We supply warehouse-automation builders, and they keep asking us for a low robot that drives under a shelf stand, jacks it up and carries it to the pickers. They'd run it in their own fleets, about 2,000 a year. It has to carry 1,000 kg, with the load's centre up to 100 mm off the middle in any direction and 1 m above the floor. We want 2 m/s empty, 1.5 m/s loaded, and 8 hours between charges.

The stands already exist. They're 1 m square with a leg at each corner, 930 mm clear between legs, and a flat underside 295 to 305 mm off the floor. Lift their feet at least 20 mm clear, within 5 seconds. At crossings the robot turns on the spot inside a 1,200 mm circle while the stand keeps its heading. At the picking station it should give a loaded stand a quarter turn in 4 seconds. There's a printed code on the floor at every crossing and one under the middle of every stand, and the robot has to line up on both. Floors are dusty, with joints and dips up to 2 mm, and the wheels mustn't lose their grip there.

People walk in the same aisles, so it must stop before it reaches anyone in its way, with the stop functions at ISO 13849 PL d. The charging dock is fixed too: two sprung power pins 30 mm apart, 146 mm above the floor, a pilot pin 14 mm below them in the middle, 30 A. A fitter must be able to swap the battery on site with hand tools. The service lift tables take 220 kg, so stay under that.

---

**What the stands and floor ask for**

- The robot must be lower than 295 mm and narrower than 930 mm.
- The payload is 9.81 kN, or about 10.2 kN with the moving part of the lift.
- I limit the loaded stop to 0.8 m/s². With the load's centre 1 m up, that shifts its line of action by 1,000 × 0.8 / 9.81 = 82 mm. Added to the 100 mm offset, the load acts about 180 mm off centre at worst.

**1. A body that turns within its own length**

The body is 1,090 × 830 × 275 mm. Both ends are arcs about the turntable's axis, so it sweeps a 1,090 mm circle. That leaves 20 mm under the lowest stand and, past the hood's screw heads, 49 mm to each leg.

**2. Keeping the drive wheels on the floor**

Two 200 mm drive wheels stand abreast of the turntable's axis, with two castors ahead and two astern. On one rigid frame, the castors would bridge a dip and lift a drive wheel. Sprung drive wheels also lose: to carry 2.2 kN of payload each, they would push up with 4.4 kN, and the empty robot weighs about 1.6 kN.

So the chassis folds. A subframe with the front castors is hinged 85 mm ahead of the axle and swings 3° each way. The lift stands on the main frame 205 mm astern and on the subframe, through two links, 275 mm ahead. By levers, about 45 percent of a centred payload reaches the drive wheels, or 0.45 × 9.81 / 2 = 2.2 kN each. The hardest loaded stop needs 1,165 × 0.8 / 2 = 470 N of grip a wheel. The load then acts 180 mm ahead and leaves the wheels about 40 percent, 2.0 kN each, so that takes a friction of about 0.24.

The fold evens out pitch only. For roll, the castors are bought with sprung arms: 2 × 375 × (42/50)² = 530 N/mm at the wheel, with 3.1 mm of travel down and 5.6 mm up. With the load acting 180 mm ahead, the front pair takes 385/480 × 190/277 = 55 percent of it. Each castor is rated at 600 kg, so one could bear those 550 kg alone; the robot's own weight on it must still be added.

**3. Lifting round a clear centre**

Both codes lie on the robot's axis, so two cameras stand there, one looking down and one up. A single central screw would block them. A single screw 250 mm to one side would put 9.81 × 0.25 = 2.5 kN m on the guides.

I use three 25 × 5 ball screws, one ahead and two astern. Four 25 mm posts in bronze bushes take the side loads. Two toothed belts tie the screws together. Under the payload they pull 10,200 × 0.005 / (2π × 0.9) / 0.038 = about 240 N, and each belt is good for 400 N, so either holds the load alone. A sensor watches each.

**4. The turntable goes on top of the lift**

A slewing ring on the rising carrier bears a 762 mm disc with twelve rubber pads. Nothing electrical is needed above the ring, so no cable crosses the endless joint. When the body spins, the table turns back and the stand keeps its heading.

Lift base, carrier and disc are A356 castings with ribs or taper where the moment is. Steel of the same shape would weigh 2.9 times as much, against a 220 kg limit.

**5. What each axis needs and gets**

| Axis | Needed | Available |
|---|---|---|
| Wheel | 1,165 kg × 0.6 m/s² × 0.1 m / 2 = 35 N m, plus rolling drag | 2.4 × 20 × 0.95 = 45.6 N m, rated at 45; hub rated 100 N m and 8 kN radial |
| Lift | 10.2 kN | 1.27 × 16 × 2π / 0.005 × 0.74 = 18.9 kN, rated at 15 kN; gearbox sees 8 N m of its 25 |
| Turntable | 177 kg m² in 4 s: about 70 N m, plus ring friction | 1.27 × 150 × 0.85 = 162 N m, rated at 150; gearbox sees 20 N m of its 40 |

All four motors have spring brakes. The lift's brake holds 1.3 N m, and the payload puts about 0.5 N m on it.

**6. Stopping for people**

A safety scanner looks ahead through a slot. At 2 m/s the stop takes 1.1 × (0.3 + 2²/2.4) + 0.41 = 2.6 m, inside its 3 m field. Stop buttons and bumpers at both ends go to the same safety controller. No scanner looks astern, so the robot backs only into the dock, at 0.08 m/s. Nothing watches the sides and rear corners of a stand that turns, either. Nor does anything watch the robot's own corners, which swing 545 − 415 = 130 mm out past its sides when it turns on the spot. And as the table turns, the stand's own legs pass 465 × √2 = 658 mm from the axis, through the front scanner's field, and stop the robot. Before release, safety scanners must be added that watch astern and all round a turning robot or stand, and stop wheels and turntable before anyone is reached; their fields and the front one's must leave out the dock and those legs. Until all this is fitted and tested, the robot mustn't run among people. The model has none of these changes yet: its only safety scanner is the front one.

**7. Dust and covers**

The hood's 780 mm opening leaves 9 mm round the disc for the chassis' fold and the hood's scatter. A wiper seal closes that gap, and a skirt below the disc keeps it closed through the whole stroke. Mudguards shut the wheels off from the electrics.

**8. Battery, dock and cables**

The 50.4 V, 39 Ah pack lies at the rear, ahead of a recessed funnel with the dock's contacts. Drive power runs along the right side and most signals along the left. The carrier's cables hang in a loop that follows the 60 mm stroke.

**Making, at 2,000 a year**

- Frames: laser-cut S355 and S235 plate, bent, welded and powder-coated. The cheeks are welded with a mandrel through both hub seats, which keeps the wheels in line.
- Lift base, carrier, disc: sand-cast, heat-treated by the foundry, then milled.
- Brackets, caps and straps: laser-cut steel, zinc-plated. The scanner's tray is bent aluminium.
- Pins, posts, bushes and rims: turned. Pins and guide posts are also hardened and ground.
- Side panels, fascias, mudguards, lenses: injection-moulded. Top cover and skirt: vacuum-formed ABS.
- End rails and sills: aluminium extrusions.
- Bought: servos, reducers, castors, tyres, ball screws, slewing ring, belts, battery, drives, scanner, safety controller, cameras.

**Assembly and service**

1. Weld both frames, pin them together, and fit castors and wheel units.
2. Build the lift on a bench, lower it in and pin it at four points.
3. Fit dock port, battery, electronics, rails and bumpers, then lay the chassis' harnesses.
4. Lower the carrier and tighten bushes and nuts from above, each where its post or screw holds it. Fit the slewing ring.
5. Plug in and lower the hood, then fit skirt, disc and centre cover.

For a battery swap, raise the lift, take out eight hood screws and two plugs, lift the hood off over the table, prop the lift with a split collar on each of two posts, pull the pack's four plugs, and undo one screw on each of two straps. If the pack is dead, the new one raises the lift through an extension lead.

**Check against the brief**

| Target | Verdict |
|---|---|
| Under 295 mm stands, 930 mm between legs | Met: 275 mm, and 831 mm over the side screws |
| Feet 20 mm clear | Met on a level floor: 335 − 305 = 30 mm, about 25 at the low edge in the hardest stop |
| Lift within 5 s | Met: 60 mm at 15 mm/s, 4 s |
| 1,000 kg, 100 mm off centre | To be tested; castors and lift drive carry it by calculation |
| 1,200 mm turning circle, stand keeps heading | Circle met: 1,090 mm. Heading missed: the stand's legs trip the front scanner during the turn |
| Quarter turn in 4 s | Missed: a leg trips the front scanner on the way. The drive needs about 3 s by calculation; ring friction to be tested |
| 2 and 1.5 m/s | Met by calculation at 48 V: wheels at 191 rpm, motors at 3,820 of 4,000. Their top speed on a run-down pack must still be worked out |
| Grip over 2 mm joints and dips | To be tested |
| 8 hours | To be tested: 1,966 Wh allows a mean of 245 W. The loaded wheels take 9 × 50.4 = 454 W at full speed, so the buyer must give the duty; a hard one needs a bigger pack |
| Stops before people | Ahead, met by calculation if the tyres grip on dust, which is to be tested. Astern, missed: it stops on touch, within the bumper. Beside a turning robot or stand, missed: no sensor covers its sides and rear corners |
| PL d | To be validated for the whole chain |
| Lines up on both codes | To be tested: one camera looks down, one up |
| Dock | Met: contacts 30 mm apart, 146 mm up, pilot 14 mm below; 30 A through a 40 A fuse |
| Battery swap with hand tools | Met with two split collars; a dead pack also needs the extension lead. Neither is in the model yet |
| Under 220 kg | Specified at 165 kg; to be weighed |

**Weak spots still open**

- In the hardest stop the front castors use about 5.1 of their 5.6 mm, so a joint met just then closes the springs. They need more upward travel.
- The front ball nut sets the lift's life. I estimate 165,000 lifts with the load 100 mm ahead, still to be tested. If the buyer needs more, the nut must grow.
- If the lift runs into its hard stops at full drive force, the lift base comes near yield and must be inspected. The drive's force limit must be lowered near both ends.
- The floor plate is highly stressed, at an estimated 220 MPa beside the rear castors. It is S355 for that reason, and will be strain-gauged. Every lift loads the welds there, and S355 makes them no better against fatigue, so the measured stress must be checked for that too. With a safety factor of 1.35, a class 80 fillet weld bears 80 × (2,000,000 / 165,000)^(1/3) / 1.35 = 136 MPa over 165,000 lifts; if more reaches a weld, the plate must be thickened there.

design.py (build123d, millimetres) builds the pieces and their assembly, and ends with product, the parts list, where each made piece names the folder of its shop programs. Its other words: bodies: what moves as one, the first standing still; joins: how the copies of a body hold; joints: a tree, each at 0 in the pose drawn; stops: copies that meet at the end of a range; loops: pins that close a linkage; couples: gears, screws, belts and cables; rolls: how it runs on the floor; springs: their two ends; order: each copy with the way it comes from, and how far; show: about six seconds of the product at work; along: threaded on before the wire is fixed; carries: the load of its use; yearly: how many are made in a year; spec: the ratings, loads, sizes and flows of such a product; drives: what moves each axis; tools: tool points with their payload; harnesses: wires and cables with their ends, holds and runs, cut to length. Part 1 of 4:

FILE: design.py
"""Jacking warehouse robot, 1090 x 830 x 275, for stands of 1,000 kg. It faces -x; the origin is on the floor under the turntable."""

from math import acos, asin, atan2, cos, degrees, hypot, pi, radians, sin, sqrt, tan

from build123d import *


SIDES = (-1, 1)  # left and right, or front and rear
UP, DOWN, AHEAD, ASTERN, LEFT, RIGHT = (0, 0, 1), (0, 0, -1), (-1, 0, 0), (1, 0, 0), (0, -1, 0), (0, 1, 0)


def polar(r, angle, centre=(0, 0)):
    return centre[0] + r * cos(radians(angle)), centre[1] + r * sin(radians(angle))


def ring(r, count, start=0, centre=(0, 0)):
    return [polar(r, start + 360 * k / count, centre) for k in range(count)]


def corners(dx, dy, centre=(0, 0)):
    return [(centre[0] + a * dx, centre[1] + b * dy) for a in SIDES for b in SIDES]


def bearing(spot):
    return degrees(atan2(spot[1], spot[0]))


def facing_out(spots, centres):
    """A pattern about each centre, turned so that its x points away from the origin."""
    return [polar(hypot(*spot), bearing(spot) + bearing(centre), centre) for centre in centres for spot in spots]


# Metric screws: ISO 261 pitches, ISO 273 clearance holes, heads as (across, high, key)
PITCH = {3: 0.5, 4: 0.7, 5: 0.8, 6: 1, 8: 1.25, 10: 1.5}
CLEAR = {3: 3.4, 4: 4.5, 5: 5.5, 6: 6.6, 8: 9, 10: 11}
CAP_HEAD = {3: (5.5, 3, 2.5), 4: (7, 4, 3), 5: (8.5, 5, 4), 6: (10, 6, 5), 8: (13, 8, 6)}
BUTTON_HEAD = {3: (5.7, 1.65, 2), 4: (7.6, 2.2, 2.5), 5: (9.5, 2.75, 3), 6: (10.5, 3.3, 4), 8: (14, 4.4, 5)}
HEX_HEAD = {5: (8, 3.5)}
NUT, NYLON_COLLAR, SLOT_WASHER = {4: (7, 3.2), 5: (8, 4.7), 6: (10, 5.2), 8: (13, 6.8)}, {8: (12.2, 10.4, 9.2)}, (6.4, 12, 1.6)  # ISO 4032, ISO 7040 and ISO 7089

# Body: both ends are arcs about the turntable's axis
LENGTH, WIDTH, HEIGHT = 1090, 830, 275
WALL = 3
END_R, SIDE_Y = 527, WIDTH / 2 - 2 * WALL  # outside of the black wall; the silver panels lie on it
FRONT_CORNER, REAR_CORNER, CREASE_R = 160, 30, 6
RIM_Z, SILL_Z, RAIL_Z, FACET_Z, WAIST_Z, CAP_Z, KNEE_Z, TOP_Z = 48, 75, 92, 159, 208, 248, 257, 267
SEAM, LAP, BOND = 0.5, 10, 0.1
HOOD_PLAY, HOOD_HOLE, HOOD_WASHER, LIP_T = 1.5, 7, (4.3, 12, 1.5), 4  # the hood floats round the rim's lips and on its screws
BAND_TOP, BAND_X = 253, (-276, 325)  # the fascias end while their corners still lean to the pull
EDGE_DRAFT, EDGE_BREAK = 4, 0.4  # degrees on the edges of panels, fascias and mudguards; chamfer on cut edges that a hand meets
FRONT_EAR, REAR_EAR = (42.5, 34.5), (40, 33.5)  # degrees from the centre line, at the waist and at the rail
SLOT_Z, SLOT_Y, SLOT_DEPTH, SLOT_THROAT = (150, 178), 295, 12, 23
LIGHT_Z, LIGHT_H, LIGHT_HALF, LIGHT_SLANT, LIGHT_ANGLE = 233, 20, 146, 6, 29.5
TAIL_Z, TAIL_HALF = 216, 122
LENS_WALL, LENS_PROUD, LENS_FLANGE = 2.5, 1, 5
LED_R, LED_HOLE_Y, LED_DROP, LED_BOARD = 500, 105, 19, (224, 34)
PORT_W, PORT_H, PORT_Z = 110, 68, 146  # charging port
FASCIA_SCREW_ANGLE, FASCIA_SCREW_Z, PANEL_SCREW_X, PANEL_SCREW_Z = 18, 101, 176, 88
STOP_ANGLE, STOP_Z, WELL_D, WELL_DEPTH = 42.5, 139, 50, 6
STOP_HOLE, STOP_KEY = 22.5, (3.2, 12.9)  # IEC 60947-5-1 hole of 22, and its keyway's width and reach
# Small controls as (degrees from the centre line, height, hole): lit button, plain button, selector, service socket
CONTROLS = [(42.5, 149, 19), (42.5, 121, 19), (47, 149, 19), (47, 121, 12)]
BUMPER_Z, BUMPER_H, BUMPER_ANGLE, RAIL_ANGLE = 71, 18, 49.5, 51
RAIL_R = END_R + 2 * WALL
SHELF_Z, RAIL_SCREW_R, SILL_SCREW_Y = 59, 511, 392
RAIL_SCREWS = [polar(RAIL_SCREW_R, a) for a in (-46, -13, 13, 46)]
SILL_SCREWS = [(x, SILL_SCREW_Y) for x in (-295, -135, 135, 295)]
OPENING_R, DISH_W, DISH_ANGLE = 390, 5, 24
BAY_BACK, DOUBLER_INSET, DOUBLER_TIP = -421, 26, 180  # back of the scanner's bay, margin and ends of the top cover's doublers
FINGER_W, FINGER_Y = 40, (-200, 0, 200)  # joints of the bay's shelves and back

# Turntable
TABLE_GAP = 9  # the chassis' fold takes 4 of it, and the hood's scatter 2.5
DISC_R, DISC_RIM_Z, TABLE_ANGLE = OPENING_R - TABLE_GAP, 254, -5
SEAL_Z, SEAL_T, SEAL_DRAINS = (256.5, 263), 1.3, [polar(OPENING_R - 3, s * 96) for s in SIDES]
PAD_T, PAD_R, PAD_GAP, PADS = 3, (272, 376), 14, 12
DISC_TOP = HEIGHT - PAD_T
COVER_R, EYE_R, EYE_Z, COVER_WALL, GROOVE_W, GROOVES = 208, 93, 246, 2.5, 11, 6
COVER_SEAT = DISC_TOP - 2 * COVER_WALL
COVER_SCREW_R, COVER_SLOT, COVER_FILLET = 199, 1.5, 1.2  # radial slots take up the moulding's shrinkage and keep it centred
COVER_SCREWS = ring(COVER_SCREW_R, GROOVES)
NOTCH_R = 220  # the grooves run out in the disc
DISC_T, DISC_SEAT, DISC_BORE, DISC_HUB = (16, 8), 250, 186, 214  # the plate is thickest at the hub
DISC_BOLTS, RING_BOLTS, RING_DOWELS = ring(197, 12, 15), ring(164, 12, 15), ring(164, 2, 90)
DISC_BOLT_SEAT = 258
DISC_CLAMPS = [polar(300, a) for a in (15, 135, 225)]  # holes under the pads, by which the casting is screwed to its fixture
MODULE, RING_TEETH, PINION_TEETH, BACKLASH, GEAR_Z = 3, 150, 20, 0.15, 226
PINION_ANGLE, PINION_RECESS, PINION_WELL = 135, 5, 26
PINION_AT = polar(MODULE * (RING_TEETH + PINION_TEETH) / 2, PINION_ANGLE)
GEAR_ANGLE = PINION_ANGLE + 180 / RING_TEETH  # a gap of the ring faces the pinion
GEAR_BOLTS = ring(hypot(*DISC_BOLTS[0]), len(DISC_BOLTS), 15 + TABLE_ANGLE - GEAR_ANGLE)
HOME_R, HOME_ANGLE, TARGET_Z = 262, 155, 252
HOME_AT, TARGET_AT = polar(HOME_R, HOME_ANGLE), polar(HOME_R, HOME_ANGLE - TABLE_ANGLE)
SKIRT_R, SKIRT_Z, SKIRT_BORE, SKIRT_WALL, SKIRT_BEND = DISC_R, (198, 251), 292, 2.7, 4
SKIRT_SCREWS, SKIRT_HOLE = ring(302, 6, 30), 6.4
WINDOW_R, WINDOW_T, WINDOW_SCREWS = 114, 4, ring(102, 3, 60)  # over the upper camera

# Chassis
CLEARANCE, FLOOR_T = 24, 5
FLOOR = CLEARANCE + FLOOR_T
FLOOR_SINK = 0.5  # the floor plate's threads are countersunk from below, so much over their size
CHASSIS_R, CHASSIS_Y, CHASSIS_ARC, CHASSIS_CORNER, KERB_T = 524, 406, 48, 30, 3
CHEEK_Y, CHEEK_T, CHEEK_NOSE = 267, 10, -165
CHEEK_TABS, TAB_L, TAB_PLAY = (-143, 250), 30, 0.4
CHEEK_OUT = CHEEK_Y + CHEEK_T
BEAM_X, BEAM_T, BEAM_TOP = 112, 8, 57
CASTER_X, CASTER_Y, CASTER_H, CASTER_D, CASTER_TRAIL, CASTER_PLATE = 380, 216, 105, 75, 18, 5
CASTER_TREAD, CASTER_BLADE, CASTER_AXLE = 35, 6, 20
CASTERS, CASTER_HOLES = corners(CASTER_X, CASTER_Y), (30, 46)
# Each caster's wheels hang on a sprung arm in its fork, so that all six wheels follow an uneven floor, and the drive wheels keep their load.
SWING_PIN, SWING_PIN_D, SWING_EYE, SWING = (-32, 26), 10, 9, (-3.5, 6.5)  # (x, z) from the swivel, the eye's radius, and degrees down and up
FORK_NOSE, FORK_HALF, FORK_WALL, FORK_Z = -52, 27.5, 5, (48, 82, 90)  # inside of the fork; its nose's lower edge, its ceiling and its top
LOAD_SPRING, TARE_SPRING = (12.5, 25), (8.75, 11.25)  # bore and outside of an ISO 10243 die spring and of the DIN 2098 spring within it
SPRING_FITTED, SPRING_SEATS, SPRING_PEG = 24.9, [(s * 13, 68) for s in SIDES], (8, 5)  # under the empty robot; (y, z); across and long
SPRING_PAD = FORK_NOSE + SPRING_FITTED
PERCH_X, PERCH_T, PERCH_BEND, PERCH_W = (300, 425), 10, 18, 128  # the decks over the casters
ROCKER_Y, ROCKER_Z = 274, 45
# The linkage gives 45 percent of a centred load to the drive wheels. All castors bear until the load acts 220 ahead or astern;
# one that stands 100 off centre, with its centre of gravity 1 m up, acts 180 off in the hardest stop. One castor can bear its pair's load then.
HINGE, FOLD = (-85, 82), 3  # (x, z) and degrees each way
PIVOT, LINK_X, LINK_Z = (205, 82), -275, (58, 85)
PIN_D, PIN_PLAY, BUSH_D, BUSH_FLANGE, END_PLAY = 16, 0.04, 20, 2, 0.2
PRESS = 0.04  # interference of bushes and link pins in their reamed holes
SHORT_PIN, LONG_PIN, LINK_PIN, PIN_FLAT, PIN_HEAD = 26, 37, 40, 5.5, 9
BASE_BUSH, SHIM_T = 23, 2  # a pack of shims is made up to 0.5 to 3.5, as the weldments come out
KEEPER_T, KEEPER_HOLES = 4, [(-10, 17), (10, 17)]
ARM_T, LINK_T = 12, 10
ARM_OUT = CHEEK_Y - SHIM_T - BUSH_FLANGE - END_PLAY
LINK_OUT = ARM_OUT - ARM_T - SHIM_T - BUSH_FLANGE - END_PLAY
NOSE_Y = LINK_OUT - LINK_T - BUSH_FLANGE - END_PLAY
LIMIT_POSTS, LIMIT_SLOT, CUSHION_D, CUSHION_T = [(-352, s * 141) for s in SIDES], (25, 17), (30, 35), 10
FOLD_RISE = [(HINGE[0] - LIMIT_POSTS[0][0] + d / 2) * tan(radians(FOLD)) for d in CUSHION_D]
CUSHION_Z = (round(CASTER_H - FOLD_RISE[0] - CUSHION_T, 1), round(CASTER_H + PERCH_T + FOLD_RISE[1], 1))

# Wheel drives, measured outward from the cheek
WHEEL_D, WHEEL_W, TRACK = 200, 50, 690
AXLE_Z = WHEEL_D / 2
RIM_D, RIM_BORE, RIM_SINK, HUB_SPIGOT, HUB_BACK, HUB_RATIO = 170, 124, 12, 100, 12, 20
BAND_D, BAND_PRESS = 175, 0.2  # the steel band of a press-on tyre
RIM_AT = TRACK / 2 - WHEEL_W / 2 - CHEEK_OUT
HUB_BOLTS, RIM_BOLTS = ring(61, 8, 22.5), ring(73, 8, 22.5)
GUARD_R, GUARD_Y, GUARD_T, GUARD_SCREW_Z, GUARD_TAP = 104, 374, 2.5, (72, 92), (4, 10)  # inside of the mudguards
GUARD_CORNER = 12  # the arch's shoulder, past which the skirt's hem dips
GUARD_AT, GUARD_HOLES = GUARD_Y - CHEEK_OUT, [(z - AXLE_Z, s * (BEAM_X + BEAM_T / 2)) for z in GUARD_SCREW_Z for s in SIDES]
# Servo faces as (flange, length, pilot, bolt circle, shaft, shaft length, key): the usual 80 and 60 frames, DIN 6885 keys
BIG_SERVO, SMALL_SERVO, SERVO_FLANGE = (80, 145, 70, 90, 19, 35, 6), (60, 120, 50, 70, 14, 30, 5), 8

# Lift
STROKE, OVERRUN, LEAD = 60, 1, 5
BASE_Z, BASE_TAIL, BASE_DECK, RIB, DRAFT = (64, 100), 203, 10, 9, 2
BASE_NOSE, KEEL_Z, KEEL_W, LUG_HALF, FRONT_SCREW, REAR_SCREW = -286, 42, 14, 18, -250, 165
GATE_CUT = (BASE_TAIL + 7, 120, 18)  # x, length and width of the cut that takes off the casting's gate
KEELS = [((x + s * 23, -y), (x + s * 23, y)) for x, y in ((FRONT_SCREW, 214), (REAR_SCREW, 240)) for s in SIDES]
LIFT_SCREWS, POSTS = [(FRONT_SCREW, 0), (REAR_SCREW, -180), (REAR_SCREW, 180)], corners(95, 225)
THRUST = (17, 40, 24)  # two 7203 bearings back to back
THRUST_Z = BASE_Z[1] - THRUST[2]
THRUST_RELIEF, CAP_T, CAP_PCD, BASE_EYE = 34, 4, 52, 80
CAP_D, CAP_HOLES, CAP_SINK = 69, ring(CAP_PCD / 2, 4, 45), 9  # countersunk for ISO 10642 M4, flush under the pulley
SCREW_D, SCREW_Z = 25, (128, 246)
NUT_BODY, NUT_FLANGE, NUT_LENGTH, NUT_PCD = 40, 62, 51, 51  # DIN 69051 nut for a 25 x 5 screw
NUT_FLANGE_T, LOCKNUT_H = 10, 7.3
POST_D, POST_SPIGOT, POST_COLLAR = 25, 20, 32
CARRIER_R, CARRIER_Z, CARRIER_T, CARRIER_RIB_Z, CARRIER_EYE = 312, (182, 224), 8, 197, 120
CARRIER_KEEL_Z, EYE_RIM_W, EYE_RIM_Z = 184, 12, 194  # the keel behind the front nut, and the rim round the eye that it ends on
GUIDE_Z, GUIDE_BORE, GUIDE_SPIGOT, SCREW_WAY = (122, 184), POST_D + 0.06, 34, 30
POST_TOP, STOP_WASHER_T, STOP_TAP = GUIDE_Z[1] + STROKE + OVERRUN, 3, (6, 12)
BELT_Z, BELT_W, BELT_T, BELT_PITCH = 116.5, 9, 2.2, 5  # ISO 13050 profile 5M
BELT_TRACKS, PULLEY_FLANGE = [s * 5.5 for s in SIDES], 1  # two belts, either of which carries the payload alone
EYE_Y, EYE_D, EYE_HOLE, EYE_L, EYE_OUT = 20, 8, 8.5, 40, 10  # the sensors that watch the belts
EYES, EYE_FEET = [(x, BELT_Z + z) for x, z in zip((-121, -103), BELT_TRACKS)], [(x, EYE_Y - 13) for x in (-135, -89)]
SCREW_TEETH, MOTOR_TEETH, LIFT_RATIO, TURN_RATIO = 48, 30, 10, 20
IDLERS, IDLER_D, LIFT_AT = [(0, s * 66) for s in SIDES], 36, (-180, -175)
LIFT_TURN = 50  # the lift motor lies outside the carrier's ring girder, 10 clear of the casting at the hard stop
PLATE_Z, PLATE_T, PLATE_POSTS, PLATE_POST_D = 135, 4, corners(43, 62, (LIFT_AT[0], -141)), 12
JACKS, JACK_Z, JACK_L, JACK_TAB = PLATE_POSTS[::2], 117, 35, 22  # the belts' two tensioning screws bear on the outer spacers
GEARBOX, GEARBOX_INPUT, GEARBOX_PILOT, GEARBOX_SHAFT, GEARBOX_BOLTS = 64, 48, 50, 16, ring(35, 4, 45)
TURN_SEAT, TURN_BOLT_SEAT = 194, 215
CAMERA_Z, CAMERA, CAMERA_H, SHEET, BEND = 176, 50, 42, 2, 2
CAMERA_LEG, CAMERA_FEET = 52, corners(68, 16)
CAMERA_HOLES = [(s * 32, 0) for s in SIDES]
SWITCH_AT, SWITCH_Z = (-75, 115), 120  # face of the lower end switch's bracket
SWITCH_FEET = [(SWITCH_AT[0] - 20, SWITCH_AT[1] + s * 18) for s in SIDES]
FLAG_X, FLAG_FEET = -63, [(-45, SWITCH_AT[1] - 13 + s * 13) for s in SIDES]
# Screws of the ball nuts and guide bushes, with x pointing away from the turntable's axis: all lie outside the slewing gear's teeth
NUT_BOLTS, GUIDE_BOLTS = ([polar(NUT_PCD / 2, s * a) for a in angles for s in SIDES] for angles in ((45, 90), (40, 115)))
NUT_SCREWS, GUIDE_SCREWS = facing_out(NUT_BOLTS, LIFT_SCREWS), facing_out(GUIDE_BOLTS, POSTS)
# Holes by which the lift base is screwed to the mill's table: the inner four hold it while its sides are faced, the outer four for the rest
INNER_CLAMPS, OUTER_CLAMPS = ([(x, s * y) for x in (FRONT_SCREW, REAR_SCREW) for s in SIDES] for y in (55, 122))
CAP_SCREWS = [(x + u, y + v) for x, y in LIFT_SCREWS for u, v in CAP_HOLES]
TURN_BOLTS = [(PINION_AT[0] + u, PINION_AT[1] + v) for u, v in GEARBOX_BOLTS]
NUT_BOLT_SEAT, RING_BOLT_SEAT, GUIDE_SEAT, DOWEL_DEPTH, PIVOT_DEPTH = 208, 239, 172, 28, 26
LIFT_SEAT, PULLEY_END, PINION_END = PLATE_Z + PLATE_T, BELT_Z - 9, DISC_SEAT - PINION_RECESS
LIMIT_TAP, POST_TAP, COVER_TAP, TARGET_TAP, TARGET_SINK = (6, 15), (8, 20), (4, 10), (6, 12), 6.8  # threads as (size, depth)
# The dowels stand in the slewing ring. One enters a reamed hole of the carrier and the other a radial slot, which takes 1 each way in their pitch.
RING_DOWEL, DOWEL_SLOT, DOWEL_OUT = (6.03, 8, 5.8, 2), (2, 6.06), 7  # reamed size and depth, pilot drill and its run-out; the slot's travel and width
CARRIER_CLAMPS = [polar(235, a) for a in (0, 155, 215)]  # holes by which the casting is screwed to its fixture
BASE_PINS = [((LINK_X, LINK_Z[1]), NOSE_Y, PIN_D, DOWEL_DEPTH), (PIVOT, ARM_OUT, BUSH_D, PIVOT_DEPTH)]  # (x, z), thrust face, bore and depth
KEYWAY = 2.3  # DIN 6885 depth in the hub
SENSOR_L, SENSOR_HOLE, SENSOR_GAP, SENSOR_SLOT = 48, 12.5, 2, 4

# Electrics
BATTERY, BATTERY_X, MAT_T, MAT_FREE = (220, 296, 122), 344, 3.5, 5
BATTERY_Z = FLOOR + MAT_T
BATTERY_SOCKET_Z, BATTERY_GRIP, GRIP_X = 101, (84, 22, 20), 28  # a grip in each end, above the caster decks
BATTERY_SOCKETS = {"load": (-55, -1, 42, 22), "charge": (42, 1, 42, 22), "data": (-88, -1, 12, 12), "pilot": (80, 1, 12, 12)}  # x, side, width, height
CONTACTOR_D, SPEAKER_D, SCANNER, SCANNER_HEAD = 40, 40, 80, 70
STRAP_Y, STRAP_W, STRAP_FOOT, TONGUE_W, STAY_T = 85, 30, BATTERY[0] / 2 + 16, 20, 3
STRAP_HALF, STRAP_TOP = BATTERY[0] / 2 + 0.3, MAT_T + BATTERY[2]
BOX, BOX_HOLES, BOX_FOOT = (130, 96, 38), corners(72, 35), 3  # both servo drives and the computer
BAY_X, BAY_Y = 204, 335  # middle of the four bays beside the wheels
COMPUTER_AT, LIFT_DRIVE_AT, POWER_AT, WHEEL_DRIVE_AT = (-BAY_X, -BAY_Y), (-BAY_X, BAY_Y), (BAY_X + 9, -BAY_Y), (BAY_X, BAY_Y)
SAFETY_AT, SAFETY_CASE, SAFETY_HOLES = (256, -208), (54, 80, 45), [(0, s * 46) for s in SIDES]
SAFETY_SOCKETS = {"safe inputs": (-16, "Micro-Fit 2x9", 32), "safe outputs": (12, "Micro-Fit 2x5", 20)}  # y, plug, length
RESISTOR_AT, RESISTOR_CASE, RESISTOR_HOLES = (336, 314), (72, 46, 50), [(s * 42, 0) for s in SIDES]  # beyond the caster bracket, 140 from the pack
BOARD_T, BOARD_LIFT = 1.6, 10
POWER_BOARD, CONTROL_BOARD, CONTROL_AT = (174, 96), (90, 150), (-383, 0)
POWER_HOLES, CONTROL_HOLES = [*corners(82, 43), (-8, -43), (-8, 43)], [*corners(40, 70), (-40, 0), (40, 0)]
FUSE_PEG = (43, -22)
TRAY_X, TRAY_LEG, TRAY_Z, TRAY_T = (-488, -335), 99, 102, 5
TRAY_FEET = corners(40, 114, (-425, 0))
SCANNER_AT, SCANNER_HOLES = (-470, 0), [(0, s * 20) for s in SIDES]
SPEAKER_AT, CONTACTOR_AT, EARS = (-456, 62), (336, -308), [(s * 26, 0) for s in SIDES]
PORT_X, CONTACT_Y, PORT_SCREW_Y, PORT_T, PORT_FEET = (478, 519), 15, 34, 5, [(495, s * 32) for s in SIDES]
CONTACT_FLATS, PILOT_DROP = 12, 14
BUMPER_LEAD, BUMPER_TAIL, STATIC_AT = -17, 524, (180, 0)
CONTACTOR_H, CONTACTOR_POLES, AERIAL_AT, SOCKET_H = 52, [(0, s * 11) for s in SIDES], (-20, -34), 4
STOP_BACK, CONTROL_BACK, LUG_T, TIE_STUD, WASHER_T = 44, 30, 1, 6, 3
LED_HOLES = [(s * LED_HOLE_Y, -11) for s in SIDES]
# Sockets on top of the three boxes as (x, y, plug, length, width) from the box's middle
MICRO_4, MICRO_8 = ("Micro-Fit 2x2", 10, 10), ("Micro-Fit 2x4", 16, 10)
WHEEL_SOCKETS = {"supply": (10, -24, "XT90", 24, 13), "bus": (12, 4, "Micro-Fit 2x7", 25, 10), "bus out": (10, 34, *MICRO_8), "motor 1": (-48, -2, "Mega-Fit 2x3", 22, 16), "motor 2": (-20, -2, "Mega-Fit 2x3", 22, 16),
                 "encoder 1": (-48, 26, *MICRO_4), "encoder 2": (-20, 26, *MICRO_4), "resistor": (48, -24, "XT60", 19, 12)}
LIFT_SOCKETS = {"supply": (18, 36, "XT30", 13, 8), "bus": (-8, 36, *MICRO_8), "motor 1": (48, -16, "Mega-Fit 2x3", 22, 16), "encoder 1": (48, 10, *MICRO_4), "switches": (16, -20, "Micro-Fit 2x6", 22, 10),
                "motor 2": (-26, -30, "Mega-Fit 2x3", 22, 16), "encoder 2": (-22, -6, *MICRO_4), "home": (-30, 14, *MICRO_4)}
COMPUTER_SOCKETS = {"supply": (-40, 0, *MICRO_4), "camera 1": (45, 10, "USB-A", 18, 10), "camera 2": (15, 10, "USB-A", 18, 10)}
# Cable tie mounts as name: (x, y, heading of the cable); the tall ones stand on the floor plate
TALL_TIE, SHORT_TIE, LOW_TIE = 112, 40, 8
FLOOR_TIES = {"p1": (216, -125, 90), "p2": (216, 0, 90), "p3": (216, 125, 90),
              "s3": (-298, -304, 110), "c2": (-310, 322, 0), "b1": (446, -168, 35), "t1": (292, -240, 90), "t2": (468, 160, 90)}
GUARD_TIE_Z, GUARD_TIES = 135, {"s0": (-1, 70), "s1": (-1, 0), "s2": (-1, -70), "p5": (1, 70), "p6": (1, 0), "p7": (1, -70)}  # side and x
BASE_TIES = {"w1": (98, -20, 90), "w2": (128, 234, 80), "w3": (114, 105, 80), "l0": (-165, -36, 35), "l1": (-124, 60, 85), "l2": (-125, 196, 95), "k1": (-76, -146, 55),
             "p0": (212, -216, 90), "p4": (212, 216, 90)}
TRAY_TIES = {"s4": (-352, -84, 105)}
CARRIER_TIES = {"c1": (-256, 138, 125)}
HOOD_TIE_Z, HOOD_TIES = 194, {"f1": 216, "f2": 194, "f3": 166, "f4": 144, "r1": 33, "r2": 17, "r3": -17, "r4": -33}  # degrees round the hood


def moved(spots, *centres):
    return [(x + u, y + v) for x, y in centres for u, v in spots]


def feet(ties):
    return [spot[:2] for spot in ties.values()]


RIM_POSTS = [(s * x, s * y) for s in SIDES for x, y in RAIL_SCREWS + SILL_SCREWS]
STRAP_FEET = corners(STRAP_FOOT, STRAP_Y, (BATTERY_X, 0))
BOX_FEET = moved(BOX_HOLES, WHEEL_DRIVE_AT, LIFT_DRIVE_AT, COMPUTER_AT) + moved(EARS, CONTACTOR_AT) + moved(SAFETY_HOLES, SAFETY_AT) + moved(RESISTOR_HOLES, RESISTOR_AT)
# Tapped holes as (places, size) and, in the lift base and the carrier, their depth
FLOOR_TAPS = [(moved(POWER_HOLES, POWER_AT), 3), (BOX_FEET, 4), (RIM_POSTS + STRAP_FEET + TRAY_FEET + PORT_FEET + feet(FLOOR_TIES) + [STATIC_AT], 5)]
TRAY_TAPS = [(moved(CONTROL_HOLES, CONTROL_AT), 3), (moved(EARS, SPEAKER_AT), 4), (feet(TRAY_TIES), 5)]
BASE_TAPS = [(CAP_SCREWS, 4, 10), (CAMERA_FEET + SWITCH_FEET + EYE_FEET + feet(BASE_TIES), 5, 12), (PLATE_POSTS, 6, 13), (IDLERS, 10, 17)]
CARRIER_TAPS = [(RING_BOLTS, 8, 17), (SKIRT_SCREWS + feet(CARRIER_TIES), 5, CARRIER_T + 2), (WINDOW_SCREWS, 4, CARRIER_T + 2)]
CARRIER_UNDER_TAPS = [(FLAG_FEET, 5, 12, CARRIER_RIB_Z)]
# Nets of the signal plugs, from pin 1 on
LINK_NETS, PANEL_NETS = ["+24V", "GND", "CANH", "CANL"], ["WAKE", "GND", "+24V", "RESET", "MODE", "FREE", "CANH", "CANL", "RESCUE"]
SPEED_NETS, RUN_NETS, RELEASE_NETS = ["CREEP", "SLOW", "LADEN", "FAST"], ["RUN_A", "RUN_B"], ["RELEASE_A", "RELEASE_B"]
FIELD_NETS = ["OSSD_A", "OSSD_B", *SPEED_NETS]
PINS = {"battery": ["AUX", "WAKE", "CANH", "CANL"], "coil": ["COOL", "COIL_RTN", "+24V", "MIRROR"], "thermostat": ["COIL", "COOL"], "computer": ["+12V", "GND", "CANH", "CANL"],
        "drives": [*LINK_NETS, *RUN_NETS, "LOWERED", "STILL", *SPEED_NETS, *RELEASE_NETS],
        "trunk": [*LINK_NETS, "TEST_A", "TEST_B", "STOP_A", "STOP_B", "EDGE_A", "EDGE_B", *FIELD_NETS, "RESET", "MODE", "FREE", "TAIL", "WAKE", "COIL_RTN", "RESCUE"],
        "safe inputs": [*LINK_NETS, "TEST_A", "TEST_B", "LOOP_A", "LOOP_B", "BUMP_A", "BUMP_B", "OSSD_A", "OSSD_B", "MIRROR", "LOWERED", "STILL", "RESET", "MODE", "FREE"],
        "safe outputs": [*RUN_NETS, *SPEED_NETS, *RELEASE_NETS, "COIL"],
        "front hood": ["TEST_A", "STOP_A", "TEST_B", "STOP_B", *PANEL_NETS, "+24V", "LEFT", "+24V", "RIGHT"], "front bumper": ["TEST_A", "EDGE_A", "TEST_B", "EDGE_B"],
        "rear hood": ["STOP_A", "LOOP_A", "STOP_B", "LOOP_B", *PANEL_NETS, "+24V", "TAIL"], "rear bumper": ["EDGE_A", "BUMP_A", "EDGE_B", "BUMP_B"],
        "scanner": ["+24V", "GND", *FIELD_NETS, "WARN"], "speaker": ["+24V", "HORN"]}


def outline(points, plane=Plane.XY):
    """A sketch through (u, v) or (u, v, corner radius)."""
    flat = [p[:2] for p in points]
    clockwise = sum((b[0] - a[0]) * (b[1] + a[1]) for a, b in zip(flat, flat[1:] + flat[:1])) > 0
    with BuildSketch(plane) as sketch:
        Polygon(*(flat[::-1] if clockwise else flat), align=None)
        for u, v, r in (p for p in points if len(p) == 3):
            fillet(sketch.vertices().sort_by_distance((u, v, 0))[0], r)
    return sketch.sketch


def both_sides(half):
    """The points of one half, and the same mirrored across u = 0."""
    return [*half, *[(-p[0], *p[1:]) for p in reversed(half) if p[0]]]


def level(z):
    return Plane.XY.offset(z)


def station(x):
    """The plane across the robot at x, with u along y and v up."""
    return Plane.YZ.offset(x)


def flank(y):
    """The plane along the robot at y, with u along x and v up; it looks toward -y."""
    return Plane.XZ.offset(-y)


def radial(angle, z, r=0):
    """The plane that looks outward from the turntable's axis, with u up."""
    return Plane((*polar(r, angle), z), x_dir=UP, z_dir=(*polar(1, angle), 0))


def turned(points, mode=Mode.ADD):
    revolve(outline(points, Plane.XZ), Axis.Z, mode=mode)


def rounds(spots, d, start, end, plane=Plane.XY, mode=Mode.ADD, taper=0):
    with BuildSketch(plane.offset(start)) as sketch:
        with Locations(*spots):
            Circle(d / 2)
    extrude(sketch.sketch, end - start, taper=taper, mode=mode)


def holes(spots, d, start, end, plane=Plane.XY):
    rounds(spots, d, start, end, plane, Mode.SUBTRACT)


def slab(w, h, start, end, spots=((0, 0),), r=0, plane=Plane.XY, mode=Mode.ADD):
    with BuildSketch(plane.offset(start)) as sketch:
        with Locations(*spots):
            RectangleRounded(w, h, r) if r else Rectangle(w, h)
    extrude(sketch.sketch, end - start, mode=mode)


def hexagon(flats, start, end, mode=Mode.ADD):
    with BuildSketch(level(start)) as sketch:
        RegularPolygon(flats / 2, 6, major_radius=False)
    extrude(sketch.sketch, end - start, mode=mode)


def sunk(spots, profile, plane):
    """Round holes of an (r, z) profile under the plane."""
    with BuildPart() as tool:
        turned(profile)
    add([plane * Pos(*spot) * tool.part for spot in spots], mode=Mode.SUBTRACT)


def blind(spots, d, depth, core, deeper, plane):
    """Reamed or tapped holes, with the pilot drill's run-out and point under them."""
    end = depth + deeper
    sunk(spots, [(0, 0), (d / 2, 0), (d / 2, -depth), (core / 2, -depth), (core / 2, -end), (0, -end - 0.3 * core)], plane)


def tapped(spots, d, depth, plane):
    blind(spots, d, depth, round(d - PITCH[d] + 0.01, 1), 3 * PITCH[d], plane)


def tapped_from_below(spots, d, depth, z):
    tapped([(x, -y) for x, y in spots], d, depth, Plane((0, 0, z), x_dir=ASTERN, z_dir=DOWN))


def keyed(d, key, start, end, mode=Mode.ADD):
    """A shaft end with its parallel key toward +x, or the bore and keyway that take it."""
    bore = mode == Mode.SUBTRACT
    rounds(MIDDLE, d, start, end, mode=mode)
    top, inset = d / 2 + (KEYWAY if bore else KEYWAY - 0.3), 0 if bore else 2
    slab(top, key, start + inset, end - inset, [(top / 2, 0)], mode=mode)


def folded(path, t, r, plane):
    """The section of a bent sheet: path runs along one face, and the metal lies to its left."""
    ways = [(Vector(b) - Vector(a)).normalized() for a, b in zip(path, path[1:])]
    near, far = [], []
    for point, before, after in zip(path, ways[:1] + ways, ways + ways[-1:]):
        turn = before.cross(after).Z
        across = Vector(point) + Vector(UP).cross(before + after) * (t / (1 + before.dot(after)))
        radii = ((), ()) if abs(turn) < 1e-6 else ((r + t,), (r,)) if turn > 0 else ((r,), (r + t,))
        near.append((*point, *radii[0]))
        far.append((across.X, across.Y, *radii[1]))
    return outline(near + far[::-1], plane)


def hat(half, foot, low, high, plane, t=SHEET):
    """A hat section: the legs' inner faces at half, the feet on low, the crown's underside at high."""
    return folded([(-foot, low), (-half, low), (-half, high), (half, high), (half, low), (foot, low)], t, t, plane)


def gear_outline(teeth, z):
    """Involute teeth of 20 degrees, with a tooth on +x."""
    pitch_r = MODULE * teeth / 2
    base, root, tip = pitch_r * cos(radians(20)), pitch_r - 1.25 * MODULE, pitch_r + MODULE
    unroll = lambda r: tan(acos(min(base / r, 1))) - acos(min(base / r, 1))
    half = lambda r: degrees((pi * MODULE / 2 - BACKLASH) / (2 * pitch_r) + unroll(pitch_r) - unroll(r))
    foot = max(base, root)
    with BuildLine() as tooth:
        for s in SIDES:
            ThreePointArc(*[polar(r, s * half(r)) for r in (foot, (foot + tip) / 2, tip)])
            if root < base:
                Line(polar(root, s * half(root)), polar(base, s * half(base)))
        RadiusArc(polar(tip, -half(tip)), polar(tip, half(tip)), -tip)
        RadiusArc(polar(root, half(root)), polar(root, 360 / teeth - half(root)), -root)
    with BuildSketch(level(z)) as sketch:
        add(Face(Wire([edge.rotate(Axis.Z, 360 * k / teeth) for k in range(teeth) for edge in tooth.edges()])))
    return sketch.sketch


MIDDLE = [(0, 0)]


# ---------------------------------------------------------------- Hood, rim and lights


def plan(z, inset=0, front=FRONT_CORNER, rear=REAR_CORNER, turn=0):
    """The body's outline at height z, so far inside the black wall's face."""
    with BuildSketch(level(z).rotated((0, 0, turn))) as sketch:
        Circle(END_R - inset)
        Rectangle(LENGTH, 2 * (SIDE_Y - inset), mode=Mode.INTERSECT)
        for end, r in zip(SIDES, (front, rear)):
            fillet([v for v in sketch.vertices() if v.X * end > 0 and abs(v.Y) > 1], r - inset)
    return sketch.sketch


def fascia_seats(end):
    return [radial(90 - 90 * end + s * FASCIA_SCREW_ANGLE, FASCIA_SCREW_Z, END_R) for s in SIDES]


def screw_pads(seats):
    """Ramped pads behind the hood's screws: only they touch the rim's lips, and the wall gives there."""
    with BuildPart() as pad:
        for z, w, h in ((0.5 - WALL, 15, 17), (0.03 - WALL - HOOD_PLAY, 12, 10)):
            with BuildSketch(level(z)):
                RectangleRounded(h, w, 3)
        loft(ruled=True)
    return [seat * pad.part for seat in seats]


def drafted(across, r, along):
    """An edge lies so far across the pull on a wall of radius r: where its drafted face lies at another place along the pull."""
    return across + (sqrt(r**2 - across**2) - along) * tan(radians(EDGE_DRAFT))


def fascia_wall(end, ear, drilled):
    """The black wall of one end: deep in the middle, and running out into the waist band behind the side panels' ears."""
    extrude(plan(RAIL_Z), BAND_TOP - RAIL_Z)
    extrude(plan(RAIL_Z, WALL), BAND_TOP - RAIL_Z, mode=Mode.SUBTRACT)
    shields = []
    for x in (abs(BAND_X[end > 0]), RAIL_R):
        top, foot = (drafted(END_R * sin(radians(a)) + 6, END_R, x) for a in ear)
        shields.append(outline(both_sides([(foot, RAIL_Z), (top, WAIST_Z - LAP), (WIDTH / 2, WAIST_Z - LAP), (WIDTH / 2, BAND_TOP)]), station(end * x)))
    loft(shields, ruled=True, mode=Mode.INTERSECT)
    add(screw_pads(fascia_seats(end)))
    for seat in fascia_seats(end) * drilled:
        holes(MIDDLE, HOOD_HOLE, -LAP, 1, seat)


def scanner_recess(grow, outer, inner):
    """The funnel of the scanner's slot between two radii, grown by a wall."""
    land, throat = END_R - SLOT_DEPTH + 2, SLOT_THROAT / 2
    mouth = throat + ((SLOT_Z[1] - SLOT_Z[0]) / 2 - throat) * (outer - land) / (END_R - land)
    with BuildPart() as recess:
        turned([(r, sum(SLOT_Z) / 2 + z) for z, r in both_sides([(mouth + grow, outer), (throat + grow, land), (throat + grow, inner)])])
        extrude(outline([(-LENGTH / 2, s * (SLOT_Y + grow + 6)) for s in SIDES] + [(-400, -s * (SLOT_Y + grow - 2)) for s in SIDES]), HEIGHT, mode=Mode.INTERSECT)
    return recess.part


def light_corners(half, slant, z, grow=0):
    """A light strip seen along its own axis; its ends lean by slant."""
    return [(a * (half + grow) + b * slant * (1 + 2 * grow / LIGHT_H), z + b * (LIGHT_H / 2 + grow), 5 + grow) for a, b in ((-1, -1), (1, -1), (1, 1), (-1, 1))]


def make_front_fascia(drilled=True):
    with BuildPart() as fascia:
        fascia_wall(-1, FRONT_EAR, drilled)
        add(scanner_recess(WALL, END_R - 1, END_R - SLOT_DEPTH))
        roots = fascia.edges().filter_by_position(Axis.Z, SLOT_Z[0] - WALL, SLOT_Z[1] + WALL)
        fillet([edge for edge in roots if abs(hypot(edge.center().X, edge.center().Y) - END_R + WALL) < 0.01], WALL / 2)
        add(scanner_recess(0, RAIL_R, END_R - SLOT_DEPTH - 1), mode=Mode.SUBTRACT)
        for s in SIDES:
            window = []
            for u, z, _ in light_corners(LIGHT_HALF, LIGHT_SLANT, LIGHT_Z, SEAM):
                r = END_R if u > 0 else END_R - WALL
                window.append((s * r * sin(asin(u / r) + radians(LIGHT_ANGLE)), z, 4))
            extrude(outline(window, station(BAND_X[0])), -END_R, mode=Mode.SUBTRACT)
    return fascia.part


def make_bay_shelf():
    """Floor or roof of the bay that shuts the scanner's slot off from the inside; it passes over the scanner with the hood."""
    with BuildPart() as shelf:
        rounds(MIDDLE, 2 * (END_R - SLOT_DEPTH - BOND), -WALL / 2, WALL / 2)
        split(bisect_by=station(BAY_BACK), keep=Keep.BOTTOM)
        slab(2 * WALL, FINGER_W, -WALL / 2, WALL / 2, [(BAY_BACK, y) for y in FINGER_Y])
        holes([SCANNER_AT], SCANNER_HEAD + 6, -WALL, WALL)
        slab(LENGTH, 2 * SLOT_Y - 2, -WALL, WALL, mode=Mode.INTERSECT)
    return shelf.part


def make_bay_back():
    with BuildPart() as back:
        slab(2 * SLOT_Y + 2, SLOT_THROAT + 2 * WALL, 0, WALL, plane=Plane.YZ)
        slab(FINGER_W + TAB_PLAY, 2 * WALL, 0, WALL, [(y, s * (SLOT_THROAT / 2 + WALL)) for y in FINGER_Y for s in SIDES], plane=Plane.YZ, mode=Mode.SUBTRACT)
    return back.part


def make_rear_fascia(drilled=True):
    with BuildPart() as fascia:
        fascia_wall(1, REAR_EAR, drilled)
        extrude(outline(light_corners(TAIL_HALF, 0, TAIL_Z, SEAM), station(BAND_X[1])), END_R, mode=Mode.SUBTRACT)
        slab(PORT_W, PORT_H, BAND_X[1], RAIL_R, [(0, PORT_Z)], 4, Plane.YZ, Mode.SUBTRACT)
    return fascia.part


def make_waist_band():
    with BuildPart() as band:
        slab(BAND_X[1] - BAND_X[0] - SEAM, BAND_TOP - WAIST_Z + LAP, -WALL / 2, WALL / 2, [(sum(BAND_X) / 2, (BAND_TOP + WAIST_Z - LAP) / 2)], plane=Plane.XZ)
    return band.part


def flank_body(inset):
    """The body between sill and waist: its front corners open from a crease into the band's radius."""
    top = WAIST_Z - WALL
    with BuildPart() as body:
        extrude(plan(0, inset, CREASE_R, CREASE_R), FACET_Z)
        loft([plan(FACET_Z + (top - FACET_Z) * k / 3, inset, CREASE_R + (FRONT_CORNER - CREASE_R) * k / 3, CREASE_R) for k in range(4)])
        extrude(plan(top, inset, rear=CREASE_R), HEIGHT - top)
    return body.part


def stop_plane(side, r=0):
    return radial(90 - 90 * side + STOP_ANGLE, STOP_Z, r)


def control_plane(side, k, r=0):
    return radial(90 + 90 * side - CONTROLS[k][0], CONTROLS[k][1], r)


def panel_outline(y):
    """A side panel seen from the side: down to the sill between the corners, and with a slanted ear round each."""
    edge = []
    for end, ear, shoulder in ((1, REAR_EAR, 16), (-1, FRONT_EAR, 30)):
        top, foot = (drafted((END_R + WALL) * cos(radians(a)), END_R + WALL, abs(y)) for a in ear)
        step = (END_R - WALL) * cos(radians(RAIL_ANGLE)) - SEAM
        half = [(step, SILL_Z), (step, RAIL_Z), (foot + 14, RAIL_Z), (foot + 14, RAIL_Z + 2), (foot, RAIL_Z + 2, 18), (top, WAIST_Z, shoulder)]
        edge += [(end * p[0], *p[1:]) for p in half[::end]]
    return outline(edge, flank(y))


def panel_bounds(side):
    """All that lies within a side panel's edges."""
    with BuildPart() as bounds:
        loft([panel_outline(side * y) for y in (WIDTH / 4, WIDTH / 2)], ruled=True)
    return bounds.part


def panel_seats(side):
    return [Plane((s * PANEL_SCREW_X, side * (SIDE_Y + WALL), PANEL_SCREW_Z), x_dir=UP, z_dir=(0, side, 0)) for s in SIDES]


def panel_holes(side):
    """Seats and sizes of a side panel's holes: two screws, the stop button in one ear, the small controls in the other."""
    fixings = [(seat, HOOD_HOLE) for seat in panel_seats(side)]
    return [*fixings, (stop_plane(side, END_R + WALL), WELL_D), *[(control_plane(side, k, END_R + WALL), d + 0.5) for k, (_, _, d) in enumerate(CONTROLS)]]


def panel_ribs(side):
    """What stands on a side panel's inner face: its screws' pads, and the ledge that sets the waist band's height."""
    top = WAIST_Z - LAP - BOND
    section = [(SIDE_Y + 1, top), (SIDE_Y - 2.5, top - 0.1), (SIDE_Y - 2.5, top - 1.9), (SIDE_Y + 1, top - 2)]
    with BuildPart() as ledge:
        extrude(outline([(side * y, z) for y, z in section], Plane.YZ), -BAND_X[0] - LAP, both=True)
    return [ledge.part, *screw_pads(panel_seats(side))]


def side_panel(side):
    with BuildPart() as panel:
        add(flank_body(-WALL))
        add(flank_body(-BOND), mode=Mode.SUBTRACT)
        add(panel_bounds(side), mode=Mode.INTERSECT)
        add(panel_ribs(side))
        for seat, d in panel_holes(side):
            holes(MIDDLE, d, -LAP, 1, seat)
    return panel.part


def make_left_panel():
    return side_panel(-1)


def make_right_panel():
    return side_panel(1)


def cap_body(inset, low=CAP_Z):
    """The top cover as a solid, so far inside its face: a drafted edge, a wide bevel, and a dish round the turntable."""
    lean, bevel, slope, top = 3, 61, radians(DISH_ANGLE), TOP_Z - inset
    back, drop = polar(inset / cos(radians(bevel - lean) / 2), (bevel + lean) / 2)
    knee, brim = KNEE_Z - drop, OPENING_R + DISH_W + inset * tan(slope / 2)
    with BuildPart() as body:
        extrude(plan(low, back - WALL - (knee - low) * tan(radians(lean))), knee - low, taper=lean)
        extrude(body.faces().sort_by(Axis.Z)[-1], top - knee, taper=bevel)
        for z, r in ((knee, 8), (top, 16)):
            fillet(body.edges().filter_by_position(Axis.Z, z - 0.01, z + 0.01), r - inset)
        turned([(0, top - 4), (brim - 4 / tan(slope), top - 4), (brim + 1 / tan(slope), top + 1), (0, top + 1)], Mode.SUBTRACT)
    return body.part


def make_top_cover():
    with BuildPart() as cover:
        add(cap_body(0))
        add(cap_body(WALL), mode=Mode.SUBTRACT)
        holes(MIDDLE, 2 * OPENING_R, CAP_Z, HEIGHT)
    return cover.part


def make_doubler():
    """A crescent under each end of the top cover, which bears a leaning hand."""
    with BuildPart() as doubler:
        with BuildSketch() as sketch:
            add(plan(0, DOUBLER_INSET, rear=FRONT_CORNER))
            Circle(OPENING_R + 8, mode=Mode.SUBTRACT)
            split(bisect_by=station(DOUBLER_TIP))
            fillet(sketch.vertices().group_by(Axis.X)[0], 5)
        extrude(amount=WALL)
    return doubler.part

def make_table_seal():
    """A gutter under the top cover's edge, which drains over the wheel wells. Its lip wipes disc and skirt, and reaches 4 further when free."""
    (low, high), slope = SEAL_Z, radians(DISH_ANGLE)
    under = lambda r: TOP_Z - WALL / cos(slope) - (OPENING_R + DISH_W - r) * tan(slope)
    heel, knee, wall = OPENING_R + 2.5, DISC_R + 3, OPENING_R - SEAL_T
    with BuildPart() as seal:
        turned([(OPENING_R, high + 1), (OPENING_R, under(OPENING_R)), (heel, under(heel)), (heel, low, 1), (knee, low, 1), (DISC_R, high - 1), (DISC_R, high), (DISC_R + 1, high),
                (knee + 0.8, low + SEAL_T), (wall, low + SEAL_T), (wall, high + 1)])
        holes(SEAL_DRAINS, 3, low, high)
    return seal.part


def light_prism(half, slant, z, grow=0):
    extrude(outline(light_corners(half, slant, z, grow + 0.4), station(-488)), 50, dir=AHEAD, taper=0.8)


def lens_pocket(half, slant, z, turn, wall=LENS_WALL):
    with BuildPart() as pocket:
        light_prism(half, slant, z, -wall)
        extrude(plan(0, wall - LENS_PROUD, turn=turn), HEIGHT, mode=Mode.INTERSECT)
    return pocket.part


def lens(half, slant, z, turn):
    """A diffuser that looks along -x: it fills its window, with a flange behind the wall and two posts for its board."""
    posts = [(s * LED_HOLE_Y, z - LED_DROP) for s in SIDES]
    with BuildPart() as face:
        light_prism(half, slant, z)
        extrude(plan(0, -LENS_PROUD, turn=turn), HEIGHT, mode=Mode.INTERSECT)
    with BuildPart() as diffuser:
        extrude(outline(light_corners(half, slant, z, LENS_FLANGE), station(-400)), -200)
        slab(12, 14, -400, -600, [(y, h + 1) for y, h in posts], 5, Plane.YZ)
        extrude(plan(0, WALL + BOND, turn=turn), HEIGHT, mode=Mode.INTERSECT)
        add(face.part)
        extrude(plan(0, WALL + LENS_WALL, turn=turn), HEIGHT, mode=Mode.SUBTRACT)
        add(lens_pocket(half, slant, z, turn), mode=Mode.SUBTRACT)
        rounds(posts, 7, -sqrt((END_R - WALL - LENS_WALL / 2) ** 2 - LED_HOLE_Y**2), -LED_R, Plane.YZ, taper=1.5)
        holes(posts, 2.3, -LED_R - 10, -LED_R, Plane.YZ)
    return diffuser.part


LENSES = {"left": (LIGHT_HALF, -LIGHT_SLANT, LIGHT_Z, -LIGHT_ANGLE), "right": (LIGHT_HALF, LIGHT_SLANT, LIGHT_Z, LIGHT_ANGLE), "tail": (TAIL_HALF, 0, TAIL_Z, 180)}


def make_left_lens():
    return lens(*LENSES["left"])


def make_right_lens():
    return lens(*LENSES["right"])


def make_tail_lens():
    return lens(*LENSES["tail"])


def make_button_well():
    """The cup in which a stop button sits; z = 0 on the panel's face."""
    r = WELL_D / 2 - 0.1
    with BuildPart() as well:
        turned([(0, -WELL_DEPTH - 2), (r - 0.5, -WELL_DEPTH - 2, 2.5), (r, 0), (r + 2.5, 0), (r + 2.5, 1.5, 1), (r - 1.9, 1.5, 1), (r - 2.4, -WELL_DEPTH, 0.8), (0, -WELL_DEPTH)])
        holes(MIDDLE, STOP_HOLE, -WELL_DEPTH - 2, 0)
        slab(STOP_KEY[1], STOP_KEY[0], -WELL_DEPTH - 2, 0, [(STOP_KEY[1] / 2, 0)], mode=Mode.SUBTRACT)
    return well.part


def rim_section(face, back, ledge, lip, shelf, knee):
    """The extruded rim: a skin that flares out below the panels, a ledge and a lip with a lead-in for them, and a shelf to screw down."""
    top = ledge - SEAM
    return [(face - WALL, RIM_Z), (face, RIM_Z), (face, knee), (face - WALL, top), (back, top), (back, lip - 2.5), (back - 2.5, lip), (back - LIP_T, lip), (back - LIP_T, top - WALL),
            (face - 5, top - WALL), (face - WALL, max(knee - 1, SHELF_Z + WALL + 1)), (face - WALL, SHELF_Z + WALL), (shelf, SHELF_Z + WALL), (shelf, SHELF_Z), (face - WALL, SHELF_Z)]


RAIL_SECTION = rim_section(RAIL_R, END_R - WALL - HOOD_PLAY, RAIL_Z, FASCIA_SCREW_Z + 7, RAIL_SCREW_R - 6, 83)
SILL_SECTION = rim_section(WIDTH / 2, SIDE_Y - HOOD_PLAY, SILL_Z, PANEL_SCREW_Z + 7, SILL_SCREW_Y - 7, 63)


def make_end_rail():
    with BuildPart() as rail:
        revolve(outline(RAIL_SECTION, Plane.XZ.rotated((0, 0, -RAIL_ANGLE))), Axis.Z, 2 * RAIL_ANGLE)
        holes(RAIL_SCREWS, CLEAR[5], SHELF_Z, SHELF_Z + WALL)
        for s in SIDES:
            holes(MIDDLE, 4, END_R - LAP, RAIL_R, radial(s * FASCIA_SCREW_ANGLE, FASCIA_SCREW_Z))
        holes(MIDDLE, 9, END_R - 2, RAIL_R + 1, radial(BUMPER_LEAD, BUMPER_Z))
    return rail.part


def make_sill():
    with BuildPart() as sill:
        extrude(outline(SILL_SECTION, Plane.YZ), END_R, both=True)
        x, y = polar(LENGTH, RAIL_ANGLE)
        extrude(outline([(0, SEAM), (x, y + SEAM), (-x, y + SEAM)]), HEIGHT, mode=Mode.INTERSECT)
        holes(SILL_SCREWS, CLEAR[5], SHELF_Z, SHELF_Z + WALL)
        holes([(s * PANEL_SCREW_X, PANEL_SCREW_Z) for s in SIDES], 4, 0, -WIDTH, Plane.XZ)
    return sill.part


def make_bumper():
    low, high = BUMPER_Z - BUMPER_H / 2, BUMPER_Z + BUMPER_H / 2
    with BuildPart() as bumper:
        section = [(RAIL_R, low), (LENGTH / 2, low + 1, 7), (LENGTH / 2, high - 1, 7), (RAIL_R, high)]
        revolve(outline(section, Plane.XZ.rotated((0, 0, -BUMPER_ANGLE))), Axis.Z, 2 * BUMPER_ANGLE)
        for s in SIDES:
            extrude(outline([polar(RAIL_R + 4, s * (BUMPER_ANGLE + 0.1)), polar(LENGTH / 2 + 1, s * (BUMPER_ANGLE + 0.1)), polar(LENGTH / 2 + 1, s * (BUMPER_ANGLE - 1.2))]), RAIL_Z, mode=Mode.SUBTRACT)
        rounds(MIDDLE, 8, BUMPER_TAIL, RAIL_R + 1, radial(BUMPER_LEAD, BUMPER_Z))  # sleeve of its lead
    return bumper.part


# ---------------------------------------------------------------- Turntable


def bosses(spots, d, top, low):
    """Drafted bosses that hang from a deck; d is across their free end."""
    root = d / 2 + (top - low) * tan(radians(DRAFT))
    with BuildPart() as boss:
        turned([(0, low), (d / 2, low), (root, top - 0.7, 3), (root + 4, top + 0.6), (root + 4, top + 1.5), (0, top + 1.5)])
    add([Pos(*spot) * boss.part for spot in spots])


def ribs(lines, top, low, width=RIB):
    """Drafted ribs that hang from a deck, each from one point to another."""
    half = width / 2 - (top - low) * tan(radians(DRAFT))
    for a, b in lines:
        way = Vector(b) - Vector(a)
        extrude(outline(both_sides([(half, low), (width / 2, top - 0.4, 3), (width / 2 + 3.2, top + 0.4), (width / 2 + 3.2, top + 1)]), Plane(a, x_dir=Vector(UP).cross(way), z_dir=way)), way.length)


def disc_casting(stock=0, face_stock=0):
    """A plate that tapers from its hub to its rim, as the pads' moment does; stock lies on the faces that are machined."""
    (root, tip), top = (DISC_TOP - t for t in DISC_T), DISC_TOP + face_stock
    with BuildPart() as casting:
        turned([(DISC_BORE - 1.5 * stock, top), (DISC_R + stock, top), (DISC_R + stock / 2, DISC_RIM_Z), (DISC_R - 8, DISC_RIM_Z), (DISC_R - 9, tip, 4),
                (DISC_HUB + 1, root, 5), (DISC_HUB, DISC_SEAT), (DISC_HUB - 1, DISC_SEAT - stock), (DISC_BORE - stock, DISC_SEAT - stock)])
        bosses([TARGET_AT], 24, tip, TARGET_Z - stock)
    return casting.part


def cover_recess():
    """The mouth of the centre cover's recess, with the notches in which its grooves run out."""
    with BuildSketch(level(DISC_TOP)) as sketch:
        Circle(COVER_R + SEAM)
        with PolarLocations(COVER_R, GROOVES):
            SlotOverall(2 * (NOTCH_R - COVER_R), GROOVE_W - 1)
    return sketch.sketch


def make_disc():
    with BuildPart() as disc:
        add(disc_casting())
        for z, size in ((DISC_TOP, 1), (DISC_RIM_Z, EDGE_BREAK)):
            chamfer(disc.edges().filter_by_position(Axis.Z, z - 0.01, z + 0.01).sort_by(SortBy.LENGTH)[-1], size)
        holes(MIDDLE, 2 * (COVER_R + SEAM), COVER_SEAT, DISC_TOP)
        extrude(cover_recess(), -COVER_WALL, mode=Mode.SUBTRACT)
        chamfer(disc.faces().sort_by(Axis.Z)[-1].inner_wires()[0].edges(), EDGE_BREAK)
        holes(DISC_CLAMPS, CLEAR[6], DISC_SEAT, DISC_TOP)
        holes(DISC_BOLTS, CLEAR[8], DISC_SEAT, COVER_SEAT)
        holes(DISC_BOLTS, 14, DISC_BOLT_SEAT, COVER_SEAT)
        tapped(COVER_SCREWS, *COVER_TAP, level(COVER_SEAT))
        tapped_from_below([TARGET_AT], *TARGET_TAP, TARGET_Z)
        sunk([TARGET_AT], [(0, 0), (TARGET_SINK, 0), (0, TARGET_SINK)], level(TARGET_Z))
    return disc.part


def make_pad():
    with BuildPart() as pad:
        with BuildSketch() as sketch:
            Circle(PAD_R[1])
            Circle(PAD_R[0], mode=Mode.SUBTRACT)
            apex = (PAD_GAP / 2 / sin(pi / PADS), 0)
            add(outline([apex, polar(END_R, -180 / PADS, apex), polar(END_R, 180 / PADS, apex)]), mode=Mode.INTERSECT)
            fillet([v for v in sketch.vertices() if abs(v.Y) > 1], 3)
        extrude(amount=PAD_T)
    return pad.part


def cover_grooves(grow, inner, outer, mode):
    """The six radial grooves of the centre cover, or the channels round them."""
    half, floor, top = GROOVE_W / 2 + grow, DISC_TOP - COVER_WALL - grow, DISC_TOP - grow / 2
    corner = (half - 0.5, floor) if grow else (half - 0.5, floor, COVER_FILLET)
    section = [(v, u, *r) for u, v, *r in both_sides([corner, (half, top)])]
    for k in range(GROOVES):
        extrude(outline(section, radial(360 * k / GROOVES, 0, inner)), outer - inner, mode=mode)


def make_centre_cover():
    under = DISC_TOP - COVER_WALL
    with BuildPart() as cover:
        turned([(EYE_R, DISC_TOP, 2), (COVER_R - 0.3, DISC_TOP, 1), (COVER_R, COVER_SEAT), (COVER_R - 2.3, COVER_SEAT), (COVER_R - 2.5, under),
                (EYE_R + 2.4, under), (EYE_R + 1.3, EYE_Z), (EYE_R - 1, EYE_Z)])
        cover_grooves(COVER_WALL, EYE_R + 1, COVER_R - 1.5, Mode.ADD)
        fillet(cover.edges().filter_by_position(Axis.Z, under - 0.01, under + 0.01), COVER_FILLET)
        cover_grooves(0, EYE_R - 5, COVER_R + 5, Mode.SUBTRACT)
        with BuildSketch(level(COVER_SEAT)):
            with PolarLocations(COVER_SCREW_R, GROOVES):
                SlotCenterToCenter(COVER_SLOT, CLEAR[4])
        extrude(amount=COVER_WALL, mode=Mode.SUBTRACT)
    return cover.part


def make_window():
    """Shuts the carrier's eye against fingers and dirt."""
    with BuildPart() as window:
        rounds(MIDDLE, 2 * WINDOW_R, 0, WINDOW_T)
        holes(WINDOW_SCREWS, CLEAR[4] + 0.5, 0, WINDOW_T)
    return window.part


def skirt_path(inner=SKIRT_BORE, low=SKIRT_Z[0]):
    """The skirt's underside, from its bore over the crest to its hem."""
    crest, hem = SKIRT_Z[1] - SKIRT_WALL, SKIRT_R - SKIRT_WALL
    lean = lambda z: hem - (z - SKIRT_Z[0]) * tan(radians(3))
    return [(inner, CARRIER_Z[1]), (CARRIER_R + 4, CARRIER_Z[1]), (CARRIER_R + 28, crest), (lean(crest), crest), (lean(low), low)]


def make_skirt():
    """Carries on the disc's rim, so that the seal keeps the gap shut through the whole stroke."""
    with BuildPart() as skirt:
        revolve(folded(skirt_path(low=SKIRT_Z[0] - 1), SKIRT_WALL, SKIRT_BEND, Plane.XZ), Axis.Z)
        split(bisect_by=level(SKIRT_Z[0]))
        holes(SKIRT_SCREWS, SKIRT_HOLE, CARRIER_Z[1], SKIRT_Z[1])
    return skirt.part


# ---------------------------------------------------------------- Chassis


def chassis_edge(inset=0):
    """One end of the chassis' outline, from the middle of one side round to the middle of the other."""
    r, y = CHASSIS_R - inset, CHASSIS_Y - inset
    knee = (r - y * sin(radians(CHASSIS_ARC))) / cos(radians(CHASSIS_ARC))
    with BuildSketch() as sketch:
        with BuildLine():
            CenterArc((0, 0), r, -CHASSIS_ARC, 2 * CHASSIS_ARC)
            for s in SIDES:
                FilletPolyline(polar(r, s * CHASSIS_ARC), (knee, s * y), (0, s * y), radius=CHASSIS_CORNER - inset)
            Line((0, -y), (0, y))
        make_face()
    return sketch.sketch
